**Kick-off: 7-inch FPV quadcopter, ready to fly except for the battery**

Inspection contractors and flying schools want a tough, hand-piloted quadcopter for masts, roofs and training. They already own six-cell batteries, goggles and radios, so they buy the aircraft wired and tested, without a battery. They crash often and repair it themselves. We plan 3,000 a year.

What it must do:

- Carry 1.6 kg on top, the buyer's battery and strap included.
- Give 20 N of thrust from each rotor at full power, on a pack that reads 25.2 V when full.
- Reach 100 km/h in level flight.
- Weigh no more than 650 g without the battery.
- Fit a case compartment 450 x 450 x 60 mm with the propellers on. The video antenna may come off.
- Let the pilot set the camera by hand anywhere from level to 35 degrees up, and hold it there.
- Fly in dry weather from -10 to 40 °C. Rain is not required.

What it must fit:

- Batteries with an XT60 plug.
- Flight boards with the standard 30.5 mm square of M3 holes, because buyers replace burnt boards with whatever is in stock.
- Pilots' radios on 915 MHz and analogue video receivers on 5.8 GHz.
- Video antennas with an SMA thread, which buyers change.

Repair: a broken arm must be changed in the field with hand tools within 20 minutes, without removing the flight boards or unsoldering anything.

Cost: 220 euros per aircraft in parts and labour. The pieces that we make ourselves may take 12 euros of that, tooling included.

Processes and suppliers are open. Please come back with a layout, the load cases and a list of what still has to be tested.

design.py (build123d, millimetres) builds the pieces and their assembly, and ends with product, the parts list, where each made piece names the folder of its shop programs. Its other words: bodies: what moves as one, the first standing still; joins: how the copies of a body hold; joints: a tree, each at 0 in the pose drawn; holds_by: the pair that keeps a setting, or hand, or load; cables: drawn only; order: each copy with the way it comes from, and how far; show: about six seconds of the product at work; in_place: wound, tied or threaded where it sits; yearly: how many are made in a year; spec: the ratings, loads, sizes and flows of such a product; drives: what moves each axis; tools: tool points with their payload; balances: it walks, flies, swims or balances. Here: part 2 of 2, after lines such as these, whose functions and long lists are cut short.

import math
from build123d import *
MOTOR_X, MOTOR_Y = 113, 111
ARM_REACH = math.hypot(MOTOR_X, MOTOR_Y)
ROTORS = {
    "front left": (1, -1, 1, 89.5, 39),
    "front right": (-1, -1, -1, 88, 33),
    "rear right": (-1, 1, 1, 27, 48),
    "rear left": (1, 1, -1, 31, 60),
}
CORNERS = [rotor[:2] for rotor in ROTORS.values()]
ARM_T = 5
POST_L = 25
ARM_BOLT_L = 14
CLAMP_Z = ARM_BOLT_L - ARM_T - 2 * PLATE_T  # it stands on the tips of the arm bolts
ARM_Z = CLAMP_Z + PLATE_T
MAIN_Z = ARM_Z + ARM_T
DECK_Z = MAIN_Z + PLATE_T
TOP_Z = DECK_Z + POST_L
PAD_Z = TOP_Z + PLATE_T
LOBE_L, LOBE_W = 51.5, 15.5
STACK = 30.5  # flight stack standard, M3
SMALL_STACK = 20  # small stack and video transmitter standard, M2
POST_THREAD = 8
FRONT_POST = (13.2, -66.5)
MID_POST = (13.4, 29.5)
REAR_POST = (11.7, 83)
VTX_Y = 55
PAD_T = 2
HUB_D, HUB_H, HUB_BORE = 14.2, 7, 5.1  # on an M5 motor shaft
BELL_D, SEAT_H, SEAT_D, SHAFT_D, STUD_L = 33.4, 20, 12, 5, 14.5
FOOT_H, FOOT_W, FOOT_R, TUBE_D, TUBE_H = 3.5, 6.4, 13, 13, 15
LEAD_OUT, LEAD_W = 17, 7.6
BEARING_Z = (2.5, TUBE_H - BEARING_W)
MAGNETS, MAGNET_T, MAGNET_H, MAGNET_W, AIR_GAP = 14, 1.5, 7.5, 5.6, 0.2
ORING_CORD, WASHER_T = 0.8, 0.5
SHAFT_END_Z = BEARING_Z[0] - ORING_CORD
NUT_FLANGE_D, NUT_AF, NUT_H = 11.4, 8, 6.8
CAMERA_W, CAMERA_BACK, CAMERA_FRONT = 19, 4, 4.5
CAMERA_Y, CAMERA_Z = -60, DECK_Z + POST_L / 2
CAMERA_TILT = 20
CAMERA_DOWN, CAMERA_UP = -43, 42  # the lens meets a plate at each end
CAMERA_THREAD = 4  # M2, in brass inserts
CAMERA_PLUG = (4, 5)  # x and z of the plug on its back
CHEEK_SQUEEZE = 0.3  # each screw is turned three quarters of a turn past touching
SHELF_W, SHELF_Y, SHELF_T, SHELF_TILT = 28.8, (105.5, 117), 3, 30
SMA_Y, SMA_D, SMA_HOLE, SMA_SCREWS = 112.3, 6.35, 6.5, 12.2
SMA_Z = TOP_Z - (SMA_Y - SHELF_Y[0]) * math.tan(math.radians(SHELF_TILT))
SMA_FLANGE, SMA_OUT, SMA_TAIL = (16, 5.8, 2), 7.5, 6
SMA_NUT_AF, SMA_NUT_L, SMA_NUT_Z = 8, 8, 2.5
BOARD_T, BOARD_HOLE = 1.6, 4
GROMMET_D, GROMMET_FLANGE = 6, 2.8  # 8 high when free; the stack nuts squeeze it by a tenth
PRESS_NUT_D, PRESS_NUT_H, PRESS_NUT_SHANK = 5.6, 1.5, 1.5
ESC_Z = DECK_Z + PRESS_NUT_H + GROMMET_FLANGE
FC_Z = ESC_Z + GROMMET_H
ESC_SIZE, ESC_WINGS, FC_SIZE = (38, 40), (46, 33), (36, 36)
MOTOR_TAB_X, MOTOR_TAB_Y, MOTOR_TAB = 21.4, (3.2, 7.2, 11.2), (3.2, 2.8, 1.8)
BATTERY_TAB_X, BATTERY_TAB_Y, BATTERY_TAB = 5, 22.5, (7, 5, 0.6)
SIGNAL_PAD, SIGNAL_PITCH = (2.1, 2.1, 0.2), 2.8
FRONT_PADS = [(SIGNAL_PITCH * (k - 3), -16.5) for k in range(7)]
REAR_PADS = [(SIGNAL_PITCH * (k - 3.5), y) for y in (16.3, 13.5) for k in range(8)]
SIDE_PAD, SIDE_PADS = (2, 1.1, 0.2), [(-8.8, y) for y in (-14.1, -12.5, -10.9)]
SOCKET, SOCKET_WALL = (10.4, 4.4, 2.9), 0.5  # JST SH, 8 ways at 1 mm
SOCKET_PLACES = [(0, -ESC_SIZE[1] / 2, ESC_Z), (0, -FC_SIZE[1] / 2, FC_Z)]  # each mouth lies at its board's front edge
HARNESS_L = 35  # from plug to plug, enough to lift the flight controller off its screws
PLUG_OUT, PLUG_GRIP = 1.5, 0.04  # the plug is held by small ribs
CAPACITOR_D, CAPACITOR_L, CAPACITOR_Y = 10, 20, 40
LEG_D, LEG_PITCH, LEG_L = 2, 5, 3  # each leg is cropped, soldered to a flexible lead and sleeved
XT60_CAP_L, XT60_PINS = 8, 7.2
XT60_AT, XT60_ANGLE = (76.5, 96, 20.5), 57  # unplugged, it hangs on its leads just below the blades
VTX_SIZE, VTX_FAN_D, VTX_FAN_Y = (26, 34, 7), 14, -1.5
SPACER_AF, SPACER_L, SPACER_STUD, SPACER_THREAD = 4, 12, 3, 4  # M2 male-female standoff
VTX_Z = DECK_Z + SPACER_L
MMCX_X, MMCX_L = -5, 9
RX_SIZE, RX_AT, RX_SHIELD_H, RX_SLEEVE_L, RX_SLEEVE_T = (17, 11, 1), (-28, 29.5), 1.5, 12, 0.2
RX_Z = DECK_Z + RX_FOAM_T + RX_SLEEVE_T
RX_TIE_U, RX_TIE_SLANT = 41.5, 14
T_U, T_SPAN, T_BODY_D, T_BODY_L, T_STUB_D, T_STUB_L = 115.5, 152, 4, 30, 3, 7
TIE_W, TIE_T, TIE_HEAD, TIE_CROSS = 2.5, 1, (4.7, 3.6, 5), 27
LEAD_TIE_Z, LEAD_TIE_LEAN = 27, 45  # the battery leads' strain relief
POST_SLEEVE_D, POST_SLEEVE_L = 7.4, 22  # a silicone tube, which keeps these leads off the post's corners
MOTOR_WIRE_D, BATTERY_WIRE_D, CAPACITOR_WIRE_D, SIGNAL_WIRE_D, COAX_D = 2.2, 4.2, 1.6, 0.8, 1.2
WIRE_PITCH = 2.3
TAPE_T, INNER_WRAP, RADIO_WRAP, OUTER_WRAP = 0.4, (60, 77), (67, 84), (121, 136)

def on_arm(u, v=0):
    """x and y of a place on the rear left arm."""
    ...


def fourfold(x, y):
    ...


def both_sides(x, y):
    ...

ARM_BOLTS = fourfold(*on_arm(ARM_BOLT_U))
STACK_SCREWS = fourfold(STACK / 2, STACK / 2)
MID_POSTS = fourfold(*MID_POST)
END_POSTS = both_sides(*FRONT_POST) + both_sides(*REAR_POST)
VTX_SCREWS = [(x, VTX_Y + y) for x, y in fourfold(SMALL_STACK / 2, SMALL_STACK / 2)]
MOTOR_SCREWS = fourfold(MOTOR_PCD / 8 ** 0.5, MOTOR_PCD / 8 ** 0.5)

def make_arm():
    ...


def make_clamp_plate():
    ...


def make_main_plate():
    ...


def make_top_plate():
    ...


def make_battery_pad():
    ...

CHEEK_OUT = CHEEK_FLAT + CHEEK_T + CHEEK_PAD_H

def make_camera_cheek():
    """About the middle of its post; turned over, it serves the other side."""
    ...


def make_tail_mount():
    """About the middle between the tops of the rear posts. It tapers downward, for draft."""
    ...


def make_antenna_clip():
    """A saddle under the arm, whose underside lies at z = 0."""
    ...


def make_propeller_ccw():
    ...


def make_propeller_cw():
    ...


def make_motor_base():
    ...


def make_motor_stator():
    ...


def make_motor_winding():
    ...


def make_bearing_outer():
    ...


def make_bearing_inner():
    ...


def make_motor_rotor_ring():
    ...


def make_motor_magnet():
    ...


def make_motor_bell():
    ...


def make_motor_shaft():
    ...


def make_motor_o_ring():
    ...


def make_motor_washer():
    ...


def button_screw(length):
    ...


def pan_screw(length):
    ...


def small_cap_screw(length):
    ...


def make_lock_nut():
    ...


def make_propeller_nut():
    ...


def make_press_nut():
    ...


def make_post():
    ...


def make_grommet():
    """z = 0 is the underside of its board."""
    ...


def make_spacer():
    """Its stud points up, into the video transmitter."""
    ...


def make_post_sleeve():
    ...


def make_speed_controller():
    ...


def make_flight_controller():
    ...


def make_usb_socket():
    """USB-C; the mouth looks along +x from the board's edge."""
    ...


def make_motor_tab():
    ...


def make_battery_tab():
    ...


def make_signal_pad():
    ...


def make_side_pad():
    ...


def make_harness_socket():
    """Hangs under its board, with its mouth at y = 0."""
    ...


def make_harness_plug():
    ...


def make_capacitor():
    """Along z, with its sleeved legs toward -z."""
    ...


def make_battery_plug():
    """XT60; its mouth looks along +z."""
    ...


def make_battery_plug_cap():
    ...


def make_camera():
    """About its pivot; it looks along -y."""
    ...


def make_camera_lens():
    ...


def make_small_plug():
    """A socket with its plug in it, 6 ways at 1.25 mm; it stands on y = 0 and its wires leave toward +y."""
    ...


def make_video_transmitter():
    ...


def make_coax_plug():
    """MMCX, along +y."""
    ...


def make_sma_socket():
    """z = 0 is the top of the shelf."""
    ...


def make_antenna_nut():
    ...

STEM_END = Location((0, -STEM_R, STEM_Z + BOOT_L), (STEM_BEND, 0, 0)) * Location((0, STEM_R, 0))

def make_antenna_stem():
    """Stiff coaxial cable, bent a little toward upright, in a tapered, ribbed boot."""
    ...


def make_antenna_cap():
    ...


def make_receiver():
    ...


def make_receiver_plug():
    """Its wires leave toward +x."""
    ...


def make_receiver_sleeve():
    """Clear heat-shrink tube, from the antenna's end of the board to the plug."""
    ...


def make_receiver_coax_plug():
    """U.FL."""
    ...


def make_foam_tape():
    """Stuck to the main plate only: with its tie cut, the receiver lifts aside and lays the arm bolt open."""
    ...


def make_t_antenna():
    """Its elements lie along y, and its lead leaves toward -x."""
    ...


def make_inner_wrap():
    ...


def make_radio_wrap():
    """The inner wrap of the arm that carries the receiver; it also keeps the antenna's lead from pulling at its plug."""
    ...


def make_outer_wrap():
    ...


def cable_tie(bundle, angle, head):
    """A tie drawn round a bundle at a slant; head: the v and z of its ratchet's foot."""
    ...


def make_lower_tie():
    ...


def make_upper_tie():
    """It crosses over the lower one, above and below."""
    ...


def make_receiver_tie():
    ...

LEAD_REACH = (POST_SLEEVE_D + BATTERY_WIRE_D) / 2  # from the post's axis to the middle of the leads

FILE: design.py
def make_lead_tie():
    """Slants round the sleeved post and both battery leads, and takes a pull off the terminals."""
    lean, r = math.radians(LEAD_TIE_LEAN), POST_SLEEVE_D / 2
    skew = TIE_W / 2 / math.tan(lean)
    round_post = [(r * math.cos(turn), skew + r / math.sin(lean) * math.sin(turn)) for turn in map(math.radians, range(0, 91, 15))]
    lead = BATTERY_WIRE_D / 2 + 0.3
    round_leads = [(lead * math.cos(turn) - LEAD_REACH, TIE_W / 2 * math.tan(lean) + lead / math.cos(lean) * (1 + math.sin(turn))) for turn in map(math.radians, range(90, 181, 30))]
    half = round_post + round_leads
    return cable_tie(half + [(v, -z) for v, z in reversed(half)], 0, (r, -TIE_HEAD[2] / 2))


# ---------------------------------------------------------------- places

TURNED_OVER = Rot(180, 0, 0)
ARM_WAYS = {corner: math.degrees(math.atan2(corner[1] * MOTOR_Y, corner[0] * MOTOR_X)) for corner in CORNERS}
ALONG_ARM = {corner: Pos(0, 0, ARM_Z) * Rot(0, 0, way) for corner, way in ARM_WAYS.items()}
ARM_PLACES = [ALONG_ARM[sx, sy] * (Pos(0, 0, ARM_T) * TURNED_OVER if sx * sy < 0 else Pos()) for sx, sy in CORNERS]
MOTOR_PLACES = [ALONG_ARM[corner] * Pos(ARM_REACH, 0, ARM_T) for corner in CORNERS]
BELL_PLACES = [Pos(sx * MOTOR_X, sy * MOTOR_Y, MAIN_Z) * Rot(0, 0, spoke) for sx, sy, _, _, spoke in ROTORS.values()]
HUB_PLACES = [(sense, Pos(sx * MOTOR_X, sy * MOTOR_Y, MAIN_Z + SEAT_H) * Rot(0, 0, blade)) for sx, sy, sense, blade, _ in ROTORS.values()]
RADIO_ARM = ALONG_ARM[-1, 1]
CAMERA_PLACE = Pos(0, CAMERA_Y, CAMERA_Z) * Rot(-CAMERA_TILT, 0, 0)
CAMERA_PLUG_PLACE = CAMERA_PLACE * Pos(CAMERA_PLUG[0], CAMERA_BACK, CAMERA_PLUG[1])
SMA_PLACE = Pos(0, SMA_Y, SMA_Z) * Rot(-SHELF_TILT, 0, 0)
XT60_PLACE = Pos(XT60_AT) * Rot(0, 0, XT60_ANGLE + 90) * Rot(90, 0, 0)
VTX_MID_Z = VTX_Z + VTX_SIZE[2] / 2
VTX_PLUG_PLACE = Pos(0, VTX_Y - VTX_SIZE[1] / 2, VTX_MID_Z) * Rot(0, 0, 180)
RX_PLACE = Pos(*RX_AT, RX_Z)
CAPACITOR_PLACE = Pos(0, CAPACITOR_Y, DECK_Z + CAPACITOR_D / 2) * Rot(-90, 0, 0)
MOTOR_TABS = [place for y in MOTOR_TAB_Y for place in fourfold(MOTOR_TAB_X, y)]

if __name__ == "__main__":
    arm, post, grommet, cheek, spacer = make_arm(), make_post(), make_grommet(), make_camera_cheek(), make_spacer()
    lock_nut, press_nut, propeller_nut = make_lock_nut(), make_press_nut(), make_propeller_nut()
    stack_screw, arm_bolt, motor_screw, top_screw, shaft_screw = button_screw(30), button_screw(ARM_BOLT_L), button_screw(8), button_screw(8), button_screw(4)
    long_post_screw, short_post_screw = pan_screw(14), pan_screw(6)
    camera_screw, socket_screw, vtx_screw = small_cap_screw(6), small_cap_screw(5), small_cap_screw(5)
    base, stator, winding, bell, rotor_ring, magnet = make_motor_base(), make_motor_stator(), make_motor_winding(), make_motor_bell(), make_motor_rotor_ring(), make_motor_magnet()
    outer_ring, inner_ring, shaft, o_ring, washer = make_bearing_outer(), make_bearing_inner(), make_motor_shaft(), make_motor_o_ring(), make_motor_washer()
    propeller_ccw, propeller_cw = make_propeller_ccw(), make_propeller_cw()
    motor_tab, battery_tab, signal_pad, harness_socket, harness_plug = make_motor_tab(), make_battery_tab(), make_signal_pad(), make_harness_socket(), make_harness_plug()
    side_pad, inner_wrap, outer_wrap = make_side_pad(), make_inner_wrap(), make_outer_wrap()
    assembly = Compound(children=[
        Pos(0, 0, CLAMP_Z) * make_clamp_plate(),  # Clamp plate-1
        *[place * arm for place in ARM_PLACES],  # Arm
        Pos(0, 0, MAIN_Z) * make_main_plate(),  # Main plate-1
        Pos(0, 0, TOP_Z) * make_top_plate(),  # Top plate-1
        Pos(0, 0, PAD_Z) * make_battery_pad(),  # Battery pad-1
        *[Pos(x, y, DECK_Z) * press_nut for x, y in STACK_SCREWS],  # Press nut
        *[Pos(x, y, CLAMP_Z) * TURNED_OVER * stack_screw for x, y in STACK_SCREWS],  # Stack screw
        *[Pos(x, y, DECK_Z) * arm_bolt for x, y in ARM_BOLTS],  # Arm bolt
        *[Pos(x, y, CLAMP_Z) * TURNED_OVER * lock_nut for x, y in ARM_BOLTS],  # Arm nut
        *[Pos(x, y, DECK_Z) * post for x, y in MID_POSTS + END_POSTS],  # Post
        *[Pos(x, y, CLAMP_Z) * TURNED_OVER * long_post_screw for x, y in MID_POSTS],  # Long post screw
        *[Pos(x, y, MAIN_Z) * TURNED_OVER * short_post_screw for x, y in END_POSTS],  # Short post screw
        *[Pos(x, y, PAD_Z) * top_screw for x, y in MID_POSTS + END_POSTS],  # Top screw
        *[place * base for place in MOTOR_PLACES],  # Motor base
        *[place * stator for place in MOTOR_PLACES],  # Motor stator
        *[place * winding for place in MOTOR_PLACES],  # Motor winding
        *[place * Pos(0, 0, z) * outer_ring for place in MOTOR_PLACES for z in BEARING_Z],  # Motor bearing outer ring
        *[place * Pos(0, 0, z) * inner_ring for place in BELL_PLACES for z in BEARING_Z],  # Motor bearing inner ring
        *[place * bell for place in BELL_PLACES],  # Motor bell
        *[place * rotor_ring for place in BELL_PLACES],  # Motor rotor ring
        *[place * Rot(0, 0, 360 * k / MAGNETS) * magnet for place in BELL_PLACES for k in range(MAGNETS)],  # Motor magnet
        *[place * shaft for place in BELL_PLACES],  # Motor shaft
        *[place * Pos(0, 0, SHAFT_END_Z + ORING_CORD / 2) * o_ring for place in BELL_PLACES],  # Motor O-ring
        *[place * Pos(0, 0, SHAFT_END_Z - WASHER_T) * washer for place in BELL_PLACES],  # Motor washer
        *[place * Pos(0, 0, SHAFT_END_Z - WASHER_T) * TURNED_OVER * shaft_screw for place in BELL_PLACES],  # Motor shaft screw
        *[place * Pos(x, y, -ARM_T) * TURNED_OVER * motor_screw for place in MOTOR_PLACES for x, y in MOTOR_SCREWS],  # Motor screw
        *[place * propeller_ccw for sense, place in HUB_PLACES if sense > 0],  # Propeller CCW
        *[place * propeller_cw for sense, place in HUB_PLACES if sense < 0],  # Propeller CW
        *[place * Pos(0, 0, HUB_H) * propeller_nut for _, place in HUB_PLACES],  # Propeller nut
        *[Pos(x, y, z) * grommet for z in (ESC_Z, FC_Z) for x, y in STACK_SCREWS],  # Grommet
        Pos(0, 0, ESC_Z) * make_speed_controller(),  # Speed controller board-1
        *[Pos(x, y, ESC_Z + BOARD_T) * motor_tab for x, y in MOTOR_TABS],  # Motor terminal
        *[Pos(x, y, ESC_Z + BOARD_T) * battery_tab for x, y in both_sides(BATTERY_TAB_X, BATTERY_TAB_Y)],  # Battery terminal
        Pos(SOCKET_PLACES[0]) * harness_socket,  # Speed controller socket-1
        Pos(0, 0, FC_Z) * make_flight_controller(),  # Flight controller board-1
        *[Pos(x, y, FC_Z + BOARD_T) * signal_pad for x, y in FRONT_PADS + REAR_PADS],  # Signal pad
        *[Pos(x, y, FC_Z + BOARD_T) * side_pad for x, y in SIDE_PADS],  # Side pad
        Pos(FC_SIZE[0] / 2, 0, FC_Z + BOARD_T) * make_usb_socket(),  # USB socket-1
        Pos(SOCKET_PLACES[1]) * harness_socket,  # Flight controller socket-1
        *[Pos(place) * harness_plug for place in SOCKET_PLACES],  # Harness plug
        *[Pos(x, y, FC_Z + BOARD_T + GROMMET_FLANGE) * lock_nut for x, y in STACK_SCREWS],  # Stack nut
        CAPACITOR_PLACE * make_capacitor(),  # Capacitor-1
        XT60_PLACE * make_battery_plug(),  # Battery plug-1
        XT60_PLACE * make_battery_plug_cap(),  # Battery plug cap-1
        Pos(*MID_POST, DECK_Z) * make_post_sleeve(),  # Post sleeve-1
        Pos(*MID_POST, LEAD_TIE_Z) * Rot(0, -LEAD_TIE_LEAN, 0) * make_lead_tie(),  # Battery lead tie-1
        *[Pos(x, y, CAMERA_Z) * Rot(0, 180 * (x < 0), 0) * cheek for x, y in both_sides(*FRONT_POST)],  # Camera cheek
        CAMERA_PLACE * make_camera(),  # Camera-1
        CAMERA_PLACE * make_camera_lens(),  # Camera lens-1
        CAMERA_PLUG_PLACE * make_small_plug(),  # Camera plug-1
        *[CAMERA_PLACE * Rot(0, 90 * side, 0) * Pos(0, 0, FRONT_POST[0] + CHEEK_OUT - CHEEK_SQUEEZE) * camera_screw for side in (1, -1)],  # Camera screw
        *[Pos(x, y, DECK_Z) * spacer for x, y in VTX_SCREWS],  # Spacer
        Pos(0, VTX_Y, VTX_Z) * make_video_transmitter(),  # Video transmitter-1
        VTX_PLUG_PLACE * make_small_plug(),  # Video transmitter plug-1
        Pos(MMCX_X, VTX_Y + VTX_SIZE[1] / 2, VTX_MID_Z) * make_coax_plug(),  # Video coax plug-1
        *[Pos(x, y, MAIN_Z) * TURNED_OVER * vtx_screw for x, y in VTX_SCREWS],  # Transmitter screw
        Pos(0, REAR_POST[1], TOP_Z) * make_tail_mount(),  # Tail mount-1
        SMA_PLACE * make_sma_socket(),  # SMA socket-1
        *[SMA_PLACE * Pos(x, y) * socket_screw for x, y in both_sides(SMA_SCREWS / 2, 0)],  # Socket screw
        SMA_PLACE * make_antenna_nut(),  # Video antenna nut-1
        SMA_PLACE * make_antenna_stem(),  # Video antenna stem-1
        SMA_PLACE * STEM_END * make_antenna_cap(),  # Video antenna cap-1
        Pos(*RX_AT, DECK_Z) * make_foam_tape(),  # Foam tape-1
        RX_PLACE * make_receiver(),  # Receiver board-1
        RX_PLACE * make_receiver_plug(),  # Receiver plug-1
        RX_PLACE * make_receiver_coax_plug(),  # Receiver coax plug-1
        RX_PLACE * make_receiver_sleeve(),  # Receiver sleeve-1
        RADIO_ARM * Pos(RX_TIE_U, 0) * make_receiver_tie(),  # Receiver tie-1
        RADIO_ARM * Pos(T_U, 0, -T_BODY_D / 2) * make_t_antenna(),  # T antenna-1
        RADIO_ARM * Pos(T_U, 0) * make_antenna_clip(),  # Antenna clip-1
        RADIO_ARM * Pos(T_U, 0) * make_lower_tie(),  # Lower antenna tie-1
        RADIO_ARM * Pos(T_U, 0) * make_upper_tie(),  # Upper antenna tie-1
        *[place * inner_wrap for place in ALONG_ARM.values() if place is not RADIO_ARM],  # Inner tape wrap
        RADIO_ARM * make_radio_wrap(),  # Radio arm tape wrap-1
        *[place * outer_wrap for place in ALONG_ARM.values()],  # Outer tape wrap
    ])

# ---------------------------------------------------------------- wiring


def wire(d, colour, points, start, end, first="frame", held=None):
    """A wire through points, with the ways in which it starts and ends; held: its way at other points, by their number."""
    points = [Vector(p) for p in points]
    ways = [Vector(start), *((c - b).normalized() + (b - a).normalized() for a, b, c in zip(points, points[1:], points[2:])), Vector(end)]
    ways = [Vector((held or {}).get(k, way)).normalized() for k, way in enumerate(ways)]
    return {"d": d, "finish": colour + " rubber", "through": [["frame" if k else first, [round(v, 2) for v in p], [round(v, 3) for v in way]] for k, (p, way) in enumerate(zip(points, ways))]}


def at(place, x=0, y=0, z=0):
    return (place * Pos(x, y, z)).position


def way(place, x=0, y=0, z=0):
    return at(place, x, y, z) - at(place)


# Two places of each set of motor wires: how far it swings outward, its height, and the angle by which it rolls on edge
FRONT_SWING, REAR_SWING, RADIO_SWING = [(2.5, 15.7, -12), (8.4, 19.6, 10)], [(2.2, 15.8, -15), (7.2, 20, 10)], [(6.6, 16.6, 25), (11.8, 19, 55)]


def motor_wire(sx, sy, k):
    """Phase k runs along the top of its arm, then swings outward round the bolt and up to its terminal."""
    v, low = (k - 1) * WIRE_PITCH, MAIN_Z + MOTOR_WIRE_D / 2 + 0.05
    wrap, swings = (INNER_WRAP, FRONT_SWING) if sy < 0 else (INNER_WRAP, REAR_SWING) if sx > 0 else (RADIO_WRAP, RADIO_SWING)
    along = [(*on_arm(u, v), low) for u in (ARM_REACH - LEAD_OUT, OUTER_WRAP[0], wrap[1], wrap[0])]
    swing = [(*on_arm(u - 0.3 * v, v * math.cos(math.radians(roll)) - out), z - v * math.sin(math.radians(roll))) for u, (out, z, roll) in zip((LOBE_L, RX_TIE_U), swings)]
    tab = (MOTOR_TAB_X + MOTOR_TAB[0] / 2, MOTOR_TAB_Y[k], ESC_Z + BOARD_T + MOTOR_WIRE_D / 2 + 0.1)
    x, y = on_arm(-1)
    inward = (sx * x, sy * y, 0)
    return wire(MOTOR_WIRE_D, "black", [(sx * a, sy * b, c) for a, b, c in along + swing + [tab]], inward, (-sx, -0.7 * sy, 0), held={3: inward})


TERMINAL_TOP = ESC_Z + BOARD_T + BATTERY_TAB[2]


def battery_wire(colour, side, leaving, before, after):
    """From its terminal to the sleeved post, against which it is tied, and on to the plug."""
    start = (side * BATTERY_TAB_X, BATTERY_TAB_Y + 0.3, TERMINAL_TOP + BATTERY_WIRE_D / 2)
    tied = (MID_POST[0], MID_POST[1] - LEAD_REACH, LEAD_TIE_Z - side * (BATTERY_WIRE_D / 2 + 0.1))
    plug = [at(XT60_PLACE, 0, -side * XT60_PINS / 2, z) for z in (-XT60_CAP_L - 3, 0)]
    return wire(BATTERY_WIRE_D, colour, [start, *before, tied, *after, *plug], leaving, way(XT60_PLACE, z=1), held={1 + len(before): (1, 0.04, 0)})


def capacitor_wire(colour, side):
    """A slack bow from a battery terminal to the capacitor, so that the stack moves freely on its grommets."""
    start = (side * BATTERY_TAB_X, BATTERY_TAB_Y + BATTERY_TAB[1] / 2, TERMINAL_TOP - BATTERY_TAB[2] / 2)
    leg = at(CAPACITOR_PLACE, side * LEG_PITCH / 2, 0, -LEG_L)
    return wire(CAPACITOR_WIRE_D, colour, [start, (side * (BATTERY_TAB_X + 0.5), (start[1] + leg.Y) / 2, leg.Z - 1), leg], (0.4 * side, 1, -0.6), (-0.5 * side, 1, 0.2))


def harness_wire(x):
    """A flat loop from the speed controller's plug forward, and back into the flight controller's."""
    low, high = (Vector(place) + (x, -PLUG_OUT, -SOCKET[2] / 2) for place in SOCKET_PLACES)
    r = (high.Z - low.Z) / 2
    bend = (low.Y + high.Y + math.pi * r - HARNESS_L) / 2
    loop = [low, (x, bend, low.Z), (x, bend - r, low.Z + r), (x, bend, high.Z), high]
    return wire(SIGNAL_WIRE_D, "#d8d8d8", loop, (0, -1, 0), (0, 1, 0), held={1: (0, -1, 0), 3: (0, 1, 0)})


PAD_TOP = FC_Z + BOARD_T + SIGNAL_PAD[2] + SIGNAL_WIRE_D / 2


def camera_wire(k, colour):
    x, y = FRONT_PADS[4 + k]
    slack = [(8 + 1.1 * k, -43.5, 22), (7.5 + 1.1 * k, -37, 21.5), (1.1 * k + 0.5, -30, 28), (x - 2.5, -22, 30.3)]  # a sag for the whole tilt
    return wire(SIGNAL_WIRE_D, colour, [at(CAMERA_PLUG_PLACE, 1.25 * k, 4.5), *slack, (x, y, PAD_TOP)], way(CAMERA_PLUG_PLACE, y=1), (0.3, 1, -0.2), "camera")


def video_wire(k, colour):
    x, y = REAR_PADS[2 + k]
    plug = at(VTX_PLUG_PLACE, 1.25 * (1.5 - k), 4.5)
    return wire(SIGNAL_WIRE_D, colour, [(x, y, PAD_TOP), (plug.X, 23.5, 32.5), plug], (0, 1, 0.8), (0, 1, -0.2))


def receiver_wire(k, colour):
    x, y = REAR_PADS[k % 2 + 8 * (k // 2)]
    plug = at(RX_PLACE, RX_SIZE[0] / 2 - 0.2, k - 3.5, RX_SIZE[2] + RX_SHIELD_H / 2)
    climb = [(-13.5, 21.8 + 0.9 * k, 29.6 + k), (-17.2, plug.Y - 0.8, plug.Z + 3.5)]
    return wire(SIGNAL_WIRE_D, colour, [(x, y, PAD_TOP), (x - 0.8, 19.5, 29.6 + k), *climb, plug], (0, 1, 0.6), (-1, 0, -0.2))


# Supply: a six-cell pack (22.2 V, 25.2 V full; not part of the product) through the XT60, which is the disconnect, and two 12 AWG leads to the battery terminals;
#   under 10 A in a hover with its battery, 60 A steady at most; full throttle draws 170 A, which plug and leads bear only for seconds.
#   The 1000 uF capacitor lies across these terminals on two flexible 20 AWG leads.
#   Like all of its kind it has no fuse, which would drop it out of the air: the speed controller measures the current, and the flight controller warns of a low pack.
# Motors: each on three 18 AWG wires from its own 50 A channel of the speed controller; 20 A steady, 42 A peak. No brakes or encoders: position comes from back-EMF.
# Flight controller: battery, ground, four motor signals, current and telemetry by the eight-wire harness. Gyroscope and barometer are on its board.
# 5 V, 2 A, from the flight controller: camera (5 V, ground, video) and receiver (5 V, ground, two serial wires).
# 9 V, 2 A, from the flight controller: video transmitter and its fan (9 V, ground, video, control).
# Antennas: one coaxial lead from the video transmitter to the SMA socket, one from the receiver to the T antenna.
# Stop: the pilot's arming switch, or loss of the radio link, cuts all four drives in the flight controller.
CABLES = [
    *[motor_wire(sx, sy, k) for sx, sy in CORNERS for k in range(3)],
    battery_wire("#c8281e", -1, (1, 0.1, 1.1), [(4, 23.4, 28.7)], [(30, 30, 28.3), (40.5, 41.5, 27), (51.5, 57, 25.5)]),  # it arches clear of the negative joint
    battery_wire("black", 1, (1, 0.15, 0.3), [], [(29, 30, 23.6), (40, 42, 21.6), (51.5, 57, 19)]),
    capacitor_wire("#c8281e", -1),
    capacitor_wire("black", 1),
    *[harness_wire(k - 3.5) for k in range(8)],
    *[camera_wire(k, colour) for k, colour in enumerate(("yellow", "black", "red"))],
    *[video_wire(k, colour) for k, colour in enumerate(("red", "black", "yellow", "white"))],
    *[receiver_wire(k, colour) for k, colour in enumerate(("yellow", "white", "red", "black"))],
    wire(COAX_D, "black", [(MMCX_X, VTX_Y + VTX_SIZE[1] / 2 + MMCX_L, VTX_MID_Z), (-5.2, 86.3, 28.5), (-0.7, 90.8, 28.3), (3.8, 86.3, 28), (4, 81.5, 28), (4.5, 76.3, 22.8), (5.2, 81.5, 17.5), (5.2, 87, 17.5), (1.8, 100, 19),
                           at(SMA_PLACE, z=-SHELF_T - SMA_FLANGE[2] - SMA_TAIL)], (0, 1, 0), way(SMA_PLACE, z=1), held={1: (0, 1, 0), 3: (0, -1, 0), 4: (0, -1, 0), 6: (0, 1, 0)}),
    wire(COAX_D, "black", [at(RX_PLACE, -7.1, -1.6, RX_SIZE[2] + 0.75), (-37.8, 33, 19.8), at(RADIO_ARM, 56.5, -5.8, 8.6), at(RADIO_ARM, 60.5, -9.3, 3), at(RADIO_ARM, 66, -6.8, -0.7), at(RADIO_ARM, 74, -2, -0.65),
                           at(RADIO_ARM, RADIO_WRAP[1], 0, -0.65), at(RADIO_ARM, T_U - T_STUB_L, 0, -T_BODY_D / 2)], (-1, 0.8, 0), way(RADIO_ARM, x=1),
         held={4: way(RADIO_ARM, 1, 0.9, -0.05), 5: way(RADIO_ARM, 1, 0.35), 6: way(RADIO_ARM, x=1)}),
]

# ---------------------------------------------------------------- product

CARBON = {"material": "phenolic laminate", "finish": "#232325 plastic"}
TPU = {"material": "TPU", "finish": "#1e1e20 plastic"}
PROPELLER = "three-blade propeller 7 x 4, polycarbonate, balanced, 5 mm bore"
MOTOR = "brushless outrunner motor 2806.5, 1300 KV, 12N14P, shaft M5, 25.2 V 42 A"
ESC = "four-channel brushless speed controller, 25.2 V, 4 x 50 A, 30.5 mm"
FC = "flight controller module F405 with gyroscope, barometer, overlay, 5 V 2 A and 9 V 2 A, 30.5 mm"
CAMERA = "FPV camera 1200 TVL, 19 mm, M2 brass inserts, 5 V 0.6 W"
VTX = "video transmitter 5.8 GHz 1.6 W with fan, 9 V 6 W"
VIDEO_ANTENNA = "video antenna 5.8 GHz RHCP, 160 mm, SMA"
RX = "radio receiver module 915 MHz in a heat-shrink sleeve, 5 V 0.5 W"
PLUG = "XT60H battery plug, 60 A"
TIE = "cable tie 2.5 x 100, nylon, 80 N"
TAPE = "cloth harness tape, two turns"


def unit(name, material, finish, grams, *threads, **more):
    return {"bought": name, "material": material, "finish": finish, "grams": grams, **({"threads": list(threads)} if threads else {}), **more}


def thread(d, pitch, start, end, male=False):
    return {"male": male, "d": d, "pitch": pitch, "from": list(start), "to": list(end)}


def copies(name, first=1, last=None):
    return [f"{name}-{k}" for k in range(first, (last or first) + 1)]


def fixed_half(k):
    return [f"Motor base-{k}", f"Motor stator-{k}", f"Motor winding-{k}", *copies("Motor bearing outer ring", 2 * k - 1, 2 * k)]


def turning_half(k):
    return [*(f"Motor {part}-{k}" for part in ("bell", "rotor ring", "shaft", "O-ring", "washer", "shaft screw")),
            *copies("Motor bearing inner ring", 2 * k - 1, 2 * k), *copies("Motor magnet", MAGNETS * (k - 1) + 1, MAGNETS * k)]


def from_above(names, travel=45):
    return {"put": names, "from": [0, 0, 1], "travel": travel}


def from_below(names, travel=35):
    return {"put": names, "from": [0, 0, -1], "travel": travel}


PROPELLERS = ["Propeller CCW-1", "Propeller CW-1", "Propeller CCW-2", "Propeller CW-2"]
CAMERA_PARTS = ["Camera-1", "Camera lens-1", "Camera plug-1"]
WRAPS = ["Inner tape wrap-1", "Inner tape wrap-2", "Radio arm tape wrap-1", "Inner tape wrap-3", *copies("Outer tape wrap", 1, 4)]
POST_SCREWS = copies("Long post screw", 1, 4) + copies("Short post screw", 1, 4)
LOCKED = [  # each screw that no lock nut holds tight, with what it goes into
    *zip(copies("Stack screw", 1, 4), copies("Press nut", 1, 4)),
    *zip(POST_SCREWS, copies("Post", 1, 8)),
    *zip(copies("Top screw", 1, 8), copies("Post", 1, 8)),
    *[(screw, f"Motor base-{k // 4 + 1}") for k, screw in enumerate(copies("Motor screw", 1, 16))],
    *zip(copies("Motor shaft screw", 1, 4), copies("Motor shaft", 1, 4)),
    *zip(copies("Transmitter screw", 1, 4), copies("Spacer", 1, 4)),
    *[(spacer, "Video transmitter-1") for spacer in copies("Spacer", 1, 4)],
    *[(screw, "SMA socket-1") for screw in copies("Socket screw", 1, 2)],
    *[(screw, "Camera-1") for screw in copies("Camera screw", 1, 2)],
]
SMA_AXIS = list(way(SMA_PLACE, z=1))
THRUST = 20  # newtons from each rotor at full power


def spin(turns, seconds, **more):
    return {"move": {**{f"{name} rotor": 360 * turns * rotor[2] for name, rotor in ROTORS.items()}, **more}, "seconds": seconds, "steady": True}


product = {
    "name": "7-inch FPV quadcopter",
    "yearly": 3000,
    "pieces": {
        "Arm": {"folder": "arm", **CARBON},
        "Clamp plate": {"folder": "clamp_plate", **CARBON},
        "Main plate": {"folder": "main_plate", **CARBON},
        "Top plate": {"folder": "top_plate", **CARBON},
        "Battery pad": {"folder": "battery_pad", "material": "rubber", "finish": "#303136 rubber"},
        "Camera cheek": {"folder": "camera_cheek", **TPU},
        "Tail mount": {"folder": "tail_mount", **TPU},
        "Antenna clip": {"folder": "antenna_clip", **TPU},
        "Propeller CCW": unit(f"{PROPELLER}, anticlockwise", "PC", "#17171f plastic", 6.3),
        "Propeller CW": unit(f"{PROPELLER}, clockwise", "PC", "#17171f plastic", 6.3),
        "Press nut": unit("knurled broaching nut M3 for laminates, for a 4.2 hole", "steel", "zinc steel", 0.3, thread(3, 0.5, (0, 0, PRESS_NUT_H), (0, 0, -PRESS_NUT_SHANK))),
        "Stack screw": {"bought": "ISO7380 M3x30 fully threaded", "finish": "stainless steel"},
        "Arm bolt": {"bought": f"ISO7380 M3x{ARM_BOLT_L}", "finish": "blackened steel"},
        "Arm nut": {"bought": "ISO10511 M3"},
        "Stack nut": {"bought": "ISO10511 M3"},
        "Long post screw": {"bought": "ISO7045 M3x14"},
        "Short post screw": {"bought": "ISO7045 M3x6"},
        "Top screw": {"bought": "ISO7380 M3x8", "finish": "blackened steel"},
        "Motor screw": {"bought": "ISO7380 M3x8", "finish": "blackened steel"},
        "Camera screw": {"bought": "ISO4762 M2x6", "finish": "blackened steel"},
        "Socket screw": {"bought": "ISO4762 M2x5", "finish": "blackened steel"},
        "Transmitter screw": {"bought": "ISO4762 M2x5", "finish": "blackened steel"},
        "Post": unit("hexagon standoff M3 x 25, female-female, 4.7 across flats, brass", "brass", "brass", 3.1,
                     thread(3, 0.5, (0, 0, 0), (0, 0, POST_THREAD)), thread(3, 0.5, (0, 0, POST_L), (0, 0, POST_L - POST_THREAD))),
        "Propeller nut": unit("flanged nylon-insert lock nut M5, DIN 6926", "steel, class 8", "zinc steel", 1.9, thread(SHAFT_D, 0.8, (0, 0, 0), (0, 0, NUT_H))),
        "Spacer": unit("male-female hexagon standoff M2 x 12 + 3, 4 across flats, brass", "brass", "brass", 1.4,
                       thread(2, 0.4, (0, 0, 0), (0, 0, SPACER_THREAD)), thread(2, 0.4, (0, 0, SPACER_L), (0, 0, SPACER_L + SPACER_STUD), True)),
        "Post sleeve": unit("silicone tube 5 x 7, 22 long", "silicone", "black rubber", 0.5),
        "Grommet": unit("silicone damping grommet M3 x 8, for a 4 mm hole", "silicone", "yellow rubber", 0.15),
        "Motor base": unit(MOTOR, "aluminium 7075", "#8c9094 anodised", 5, *[thread(3, 0.5, (x, y, 0), (x, y, FOOT_H)) for x, y in MOTOR_SCREWS]),
        "Motor stator": unit(MOTOR, "silicon steel", "#3f7a55 paint", 11.5),
        "Motor winding": unit(MOTOR, "copper", "copper", 8.5),
        "Motor bearing outer ring": unit(MOTOR, "bearing steel", "steel", 1.2),
        "Motor bearing inner ring": unit(MOTOR, "bearing steel", "steel", 0.6),
        "Motor bell": unit(MOTOR, "aluminium 7075", "#b4b9be anodised", 3.7),
        "Motor rotor ring": unit(MOTOR, "mild steel", "#b4b9be paint", 7.5),
        "Motor magnet": unit(MOTOR, "neodymium N52H", "nickel", 0.47),
        "Motor shaft": unit(MOTOR, "stainless steel 420", "steel", 3.8, thread(SHAFT_D, 0.8, (0, 0, SEAT_H), (0, 0, SEAT_H + STUD_L), True), thread(3, 0.5, (0, 0, SHAFT_END_Z), (0, 0, SHAFT_END_Z + 6))),
        "Motor O-ring": unit(MOTOR, "rubber NBR", "black rubber", 0.01),
        "Motor washer": unit(MOTOR, "brass", "brass", 0.1),
        "Motor shaft screw": unit(MOTOR, "steel", "steel", 0.4, thread(3, 0.5, (0, 0, 0), (0, 0, -4), True)),
        "Speed controller board": unit(ESC, "FR4", "#18181a plastic", 11.5),
        "Motor terminal": unit(ESC, "tinned copper", "#d8dadc paint", 0.12),
        "Battery terminal": unit(ESC, "tinned copper", "#d8dadc paint", 0.17),
        "Speed controller socket": unit(ESC, "PA6", "#ece8dc plastic", 0.2),
        "Flight controller board": unit(FC, "FR4", "#18181a plastic", 8),
        "Signal pad": unit(FC, "gilt copper", "gold", 0.01),
        "Side pad": unit(FC, "gilt copper", "gold", 0.004),
        "USB socket": unit(FC, "stainless steel", "stainless steel", 0.8),
        "Flight controller socket": unit(FC, "PA6", "#ece8dc plastic", 0.2),
        "Harness plug": unit("JST SH plug, 8 ways", "PA6", "#ece8dc plastic", 0.1),
        "Capacitor": unit("electrolytic capacitor 1000 uF 35 V, low ESR, 10 x 20", "aluminium", "black plastic", 2.8),
        "Battery plug": unit(PLUG, "PA6", "#f0b428 plastic", 3.6),
        "Battery plug cap": unit(PLUG, "PA6", "#55575c plastic", 0.6),

        "Camera": unit(CAMERA, "ABS", "#1a1a1a plastic", 5.5, *[thread(2, 0.4, (side * CAMERA_W / 2, 0, 0), (side * (CAMERA_W / 2 - CAMERA_THREAD), 0, 0)) for side in (1, -1)]),
        "Camera lens": unit(CAMERA, "glass", "#10141f plastic", 0.4),
        "Camera plug": unit(CAMERA, "PA6", "#ece8dc plastic", 0.2),
        "Video transmitter": unit(VTX, "aluminium", "#1c1c1c anodised", 14, *[thread(2, 0.4, (x, y, 0), (x, y, 4.5)) for x, y in fourfold(SMALL_STACK / 2, SMALL_STACK / 2)]),
        "Video transmitter plug": unit(VTX, "PA6", "#ece8dc plastic", 0.2),
        "Video coax plug": unit(VTX, "brass", "gold", 0.4),
        "SMA socket": unit("SMA socket with two-hole flange, on a coaxial lead", "brass", "gold", 3.2, thread(SMA_D, 25.4 / 36, (0, 0, 0), (0, 0, SMA_OUT), True),
                           *[thread(2, 0.4, (x, y, -SHELF_T), (x, y, -SHELF_T - SMA_FLANGE[2])) for x, y in both_sides(SMA_SCREWS / 2, 0)]),
        "Video antenna nut": unit(VIDEO_ANTENNA, "brass", "gold", 2.2, thread(SMA_D, 25.4 / 36, (0, 0, SMA_NUT_Z), (0, 0, SMA_OUT))),
        "Video antenna stem": unit(VIDEO_ANTENNA, "copper in PVC", "#1a1a1a plastic", 5.5),
        "Video antenna cap": unit(VIDEO_ANTENNA, "PC", "#8e1c1c plastic", 2.5),
        "Receiver board": unit(RX, "FR4", "#6fa3c4 plastic", 1.1),
        "Receiver plug": unit(RX, "PA6", "#ece8dc plastic", 0.1),
        "Receiver coax plug": unit(RX, "brass", "gold", 0.05),
        "Receiver sleeve": unit(RX, "PET", "clear", 0.1),
        "T antenna": unit("T dipole antenna 915 MHz, U.FL lead", "steel wire in PVC", "#1a1a1a plastic", 2.5),
        "Foam tape": unit("self-adhesive closed-cell foam tape, 4 mm", "foam", "black rubber", 0.1),
        "Battery lead tie": unit(TIE, "PA6", "black plastic", 0.2, flexible=True),
        "Receiver tie": unit(TIE, "PA6", "black plastic", 0.25, flexible=True),
        "Lower antenna tie": unit(TIE, "PA6", "black plastic", 0.2, flexible=True),
        "Upper antenna tie": unit(TIE, "PA6", "black plastic", 0.2, flexible=True),
        "Inner tape wrap": unit(TAPE, "fabric", "#1b1b1d plastic", 0.3, flexible=True),
        "Radio arm tape wrap": unit(TAPE, "fabric", "#1b1b1d plastic", 0.3, flexible=True),
        "Outer tape wrap": unit(TAPE, "fabric", "#1b1b1d plastic", 0.2, flexible=True),
    },
    "bodies": {
        "frame": ["Main plate-1"],
        **{f"{name} rotor": [*turning_half(k), PROPELLERS[k - 1], f"Propeller nut-{k}"] for k, name in enumerate(ROTORS, 1)},
        "camera": CAMERA_PARTS + copies("Camera screw", 1, 2),
    },
    "joins": [
        *[[nut, "Main plate-1", "press"] for nut in copies("Press nut", 1, 4)],
        *[[screw, tapped, "glue"] for screw, tapped in LOCKED],  # medium threadlocker, which a hand tool undoes
        ["Battery pad-1", "Top plate-1", "glue"],
        *[[sleeve, f"Post-{k}", "press"] for k, sleeve in enumerate(["Post sleeve-1", *copies("Camera cheek", 1, 2), "Tail mount-1", "Tail mount-1"], 4)],
        ["Capacitor-1", "Main plate-1", "glue"],  # a bead of neutral silicone, left undrawn
        ["Battery lead tie-1", "Post sleeve-1", "tie"],
        ["Harness plug-1", "Speed controller socket-1", "press"],
        ["Harness plug-2", "Flight controller socket-1", "press"],
        ["Foam tape-1", "Main plate-1", "glue"],
        *[["Receiver tie-1", held, "tie"] for held in ("Receiver sleeve-1", "Arm-3")],
        *[[tie, held, "tie"] for tie in ("Lower antenna tie-1", "Upper antenna tie-1") for held in ("Antenna clip-1", "Arm-3")],
        *[[wrap, arm, "glue"] for wrap, arm in zip(WRAPS, 2 * copies("Arm", 1, 4))],
    ],
    "joints": [
        *[{"name": f"{name} rotor", "type": "hinge", "on": "frame", "moves": f"{name} rotor", "at": [sx * MOTOR_X, sy * MOTOR_Y, MAIN_Z + TUBE_H / 2], "axis": [0, 0, 1]} for name, (sx, sy, *_) in ROTORS.items()],
        {"name": "camera tilt", "type": "hinge", "on": "frame", "moves": "camera", "at": [0, CAMERA_Y, CAMERA_Z], "axis": [-1, 0, 0], "range": [CAMERA_DOWN - CAMERA_TILT, CAMERA_UP - CAMERA_TILT], "holds_by": ["Camera cheek-1", "Camera-1"]},
    ],
    # 7.3 mN m an ampere: 20 A steady, 42 A peak; 21,500 rpm under load
    "drives": [{"joint": f"{name} rotor", "by": [f"Motor stator-{k}", f"Motor rotor ring-{k}"], "rated": 0.15, "peak": 0.3, "speed": 21500 * 6, "brake": False} for k, name in enumerate(ROTORS, 1)],
    "tools": [{"on": "Battery pad-1", "at": [0, 0, PAD_Z + PAD_T], "payload_kg": 1.6}],
    "balances": True,
    "cables": CABLES,  # each is soldered or plugged at the step that brings the second of its ends
    "order": [
        {"put": ["Main plate-1"]},
        from_above(copies("Press nut", 1, 4), 10),
        {"group": "clamp", "steps": [{"put": ["Clamp plate-1"]}, from_below(copies("Stack screw", 1, 4))]},
        from_below(["@clamp"]),  # the screws stay a turn slack until the arms are in
        *[step for k, corner in enumerate(CORNERS, 1) for step in (  # an arm slides in until its fork seats on a stack screw, and its bolt then pins it
            {"put": [f"Arm-{k}"], "from": list(way(ALONG_ARM[corner], x=1)), "travel": LOBE_L}, from_above([f"Arm bolt-{k}"], 20), from_below([f"Arm nut-{k}"], 10))],
        *[step for k, name in enumerate(POST_SCREWS, 1) for step in (from_below([name], 20), from_above([f"Post-{k}"], 30))],  # each screw is its post's pilot
        from_above(["Post sleeve-1"], 30),
        *[step for k in range(1, 5) for step in (from_above(fixed_half(k) + turning_half(k), 30), from_below(copies("Motor screw", 4 * k - 3, 4 * k), 15))],
        {"group": "speed controller", "steps": [
            {"put": ["Speed controller board-1", "Speed controller socket-1", *copies("Motor terminal", 1, 12), *copies("Battery terminal", 1, 2)]},
            from_above(copies("Grommet", 1, 4), 10),
            {"put": ["Harness plug-1"], "from": [0, -1, 0], "travel": 10}]},
        from_above(["@speed controller"]),
        from_above(["Capacitor-1"]),
        from_above(["Battery plug-1", "Battery plug cap-1"]),  # it hangs on its two leads
        {"put": ["Battery lead tie-1"], "in_place": "tied"},
        {"put": copies("Inner tape wrap", 1, 3) + copies("Outer tape wrap", 1, 4), "in_place": "wound"},
        {"group": "flight controller", "steps": [
            {"put": ["Flight controller board-1", "Flight controller socket-1", "USB socket-1", *copies("Signal pad", 1, len(FRONT_PADS + REAR_PADS)), *copies("Side pad", 1, len(SIDE_PADS))]},
            from_above(copies("Grommet", 5, 8), 10)]},
        from_above(["@flight controller"]),
        from_above(copies("Stack nut", 1, 4), 20),
        {"put": ["Harness plug-2"], "from": [0, -1, 0], "travel": 10},
        {"group": "video transmitter", "steps": [{"put": ["Video transmitter-1", "Video transmitter plug-1", "Video coax plug-1"]}, from_below(copies("Spacer", 1, 4), 10)]},
        from_above(["@video transmitter"], 30),
        from_below(copies("Transmitter screw", 1, 4), 15),
        {"group": "camera", "steps": [
            {"put": CAMERA_PARTS},
            *[{"put": [f"{name}-{k}"], "from": [side, 0, 0], "travel": 15} for name in ("Camera cheek", "Camera screw") for k, side in ((1, 1), (2, -1))]]},
        from_above(["@camera"], 35),
        {"group": "tail", "steps": [
            {"put": ["Tail mount-1"]},
            {"put": ["SMA socket-1"], "from": [-v for v in SMA_AXIS], "travel": 20},
            {"put": copies("Socket screw", 1, 2), "from": SMA_AXIS, "travel": 15}]},
        from_above(["@tail"], 35),
        from_above(["Foam tape-1"], 30),
        from_above(["Receiver board-1", "Receiver plug-1", "Receiver coax plug-1", "Receiver sleeve-1"], 30),
        {"put": ["Receiver tie-1"], "in_place": "tied"},
        from_below(["T antenna-1"], 15),
        from_below(["Antenna clip-1"], 15),
        {"put": ["Lower antenna tie-1"], "in_place": "tied"},
        {"put": ["Upper antenna tie-1"], "in_place": "tied"},
        {"put": ["Radio arm tape wrap-1"], "in_place": "wound"},
        from_above(["Top plate-1"], 20),
        from_above(copies("Top screw", 1, 8), 15),
        from_above(["Battery pad-1"], 15),
        {"put": ["Video antenna nut-1", "Video antenna stem-1", "Video antenna cap-1"], "from": SMA_AXIS, "travel": 15},
        from_above(PROPELLERS, 25),
        from_above(copies("Propeller nut", 1, 4), 15),
    ],
    "show": [
        {"move": {"camera tilt": -CAMERA_TILT}, "seconds": 0.7},
        {"move": {"camera tilt": CAMERA_TILT}, "seconds": 1},
        spin(1, 1.3),
        spin(9, 3),
    ],
    "spec": {
        "grams": 550,
        "volts": 25.2,
        "mates": [["Main plate-1", f"holes {STACK}"]],
        "loads": [{"on": f"Motor base-{k}", "newtons": THRUST, "way": [0, 0, 1], "at": [sx * MOTOR_X, sy * MOTOR_Y, MAIN_Z]} for k, (sx, sy) in enumerate(CORNERS, 1)],
    },
}
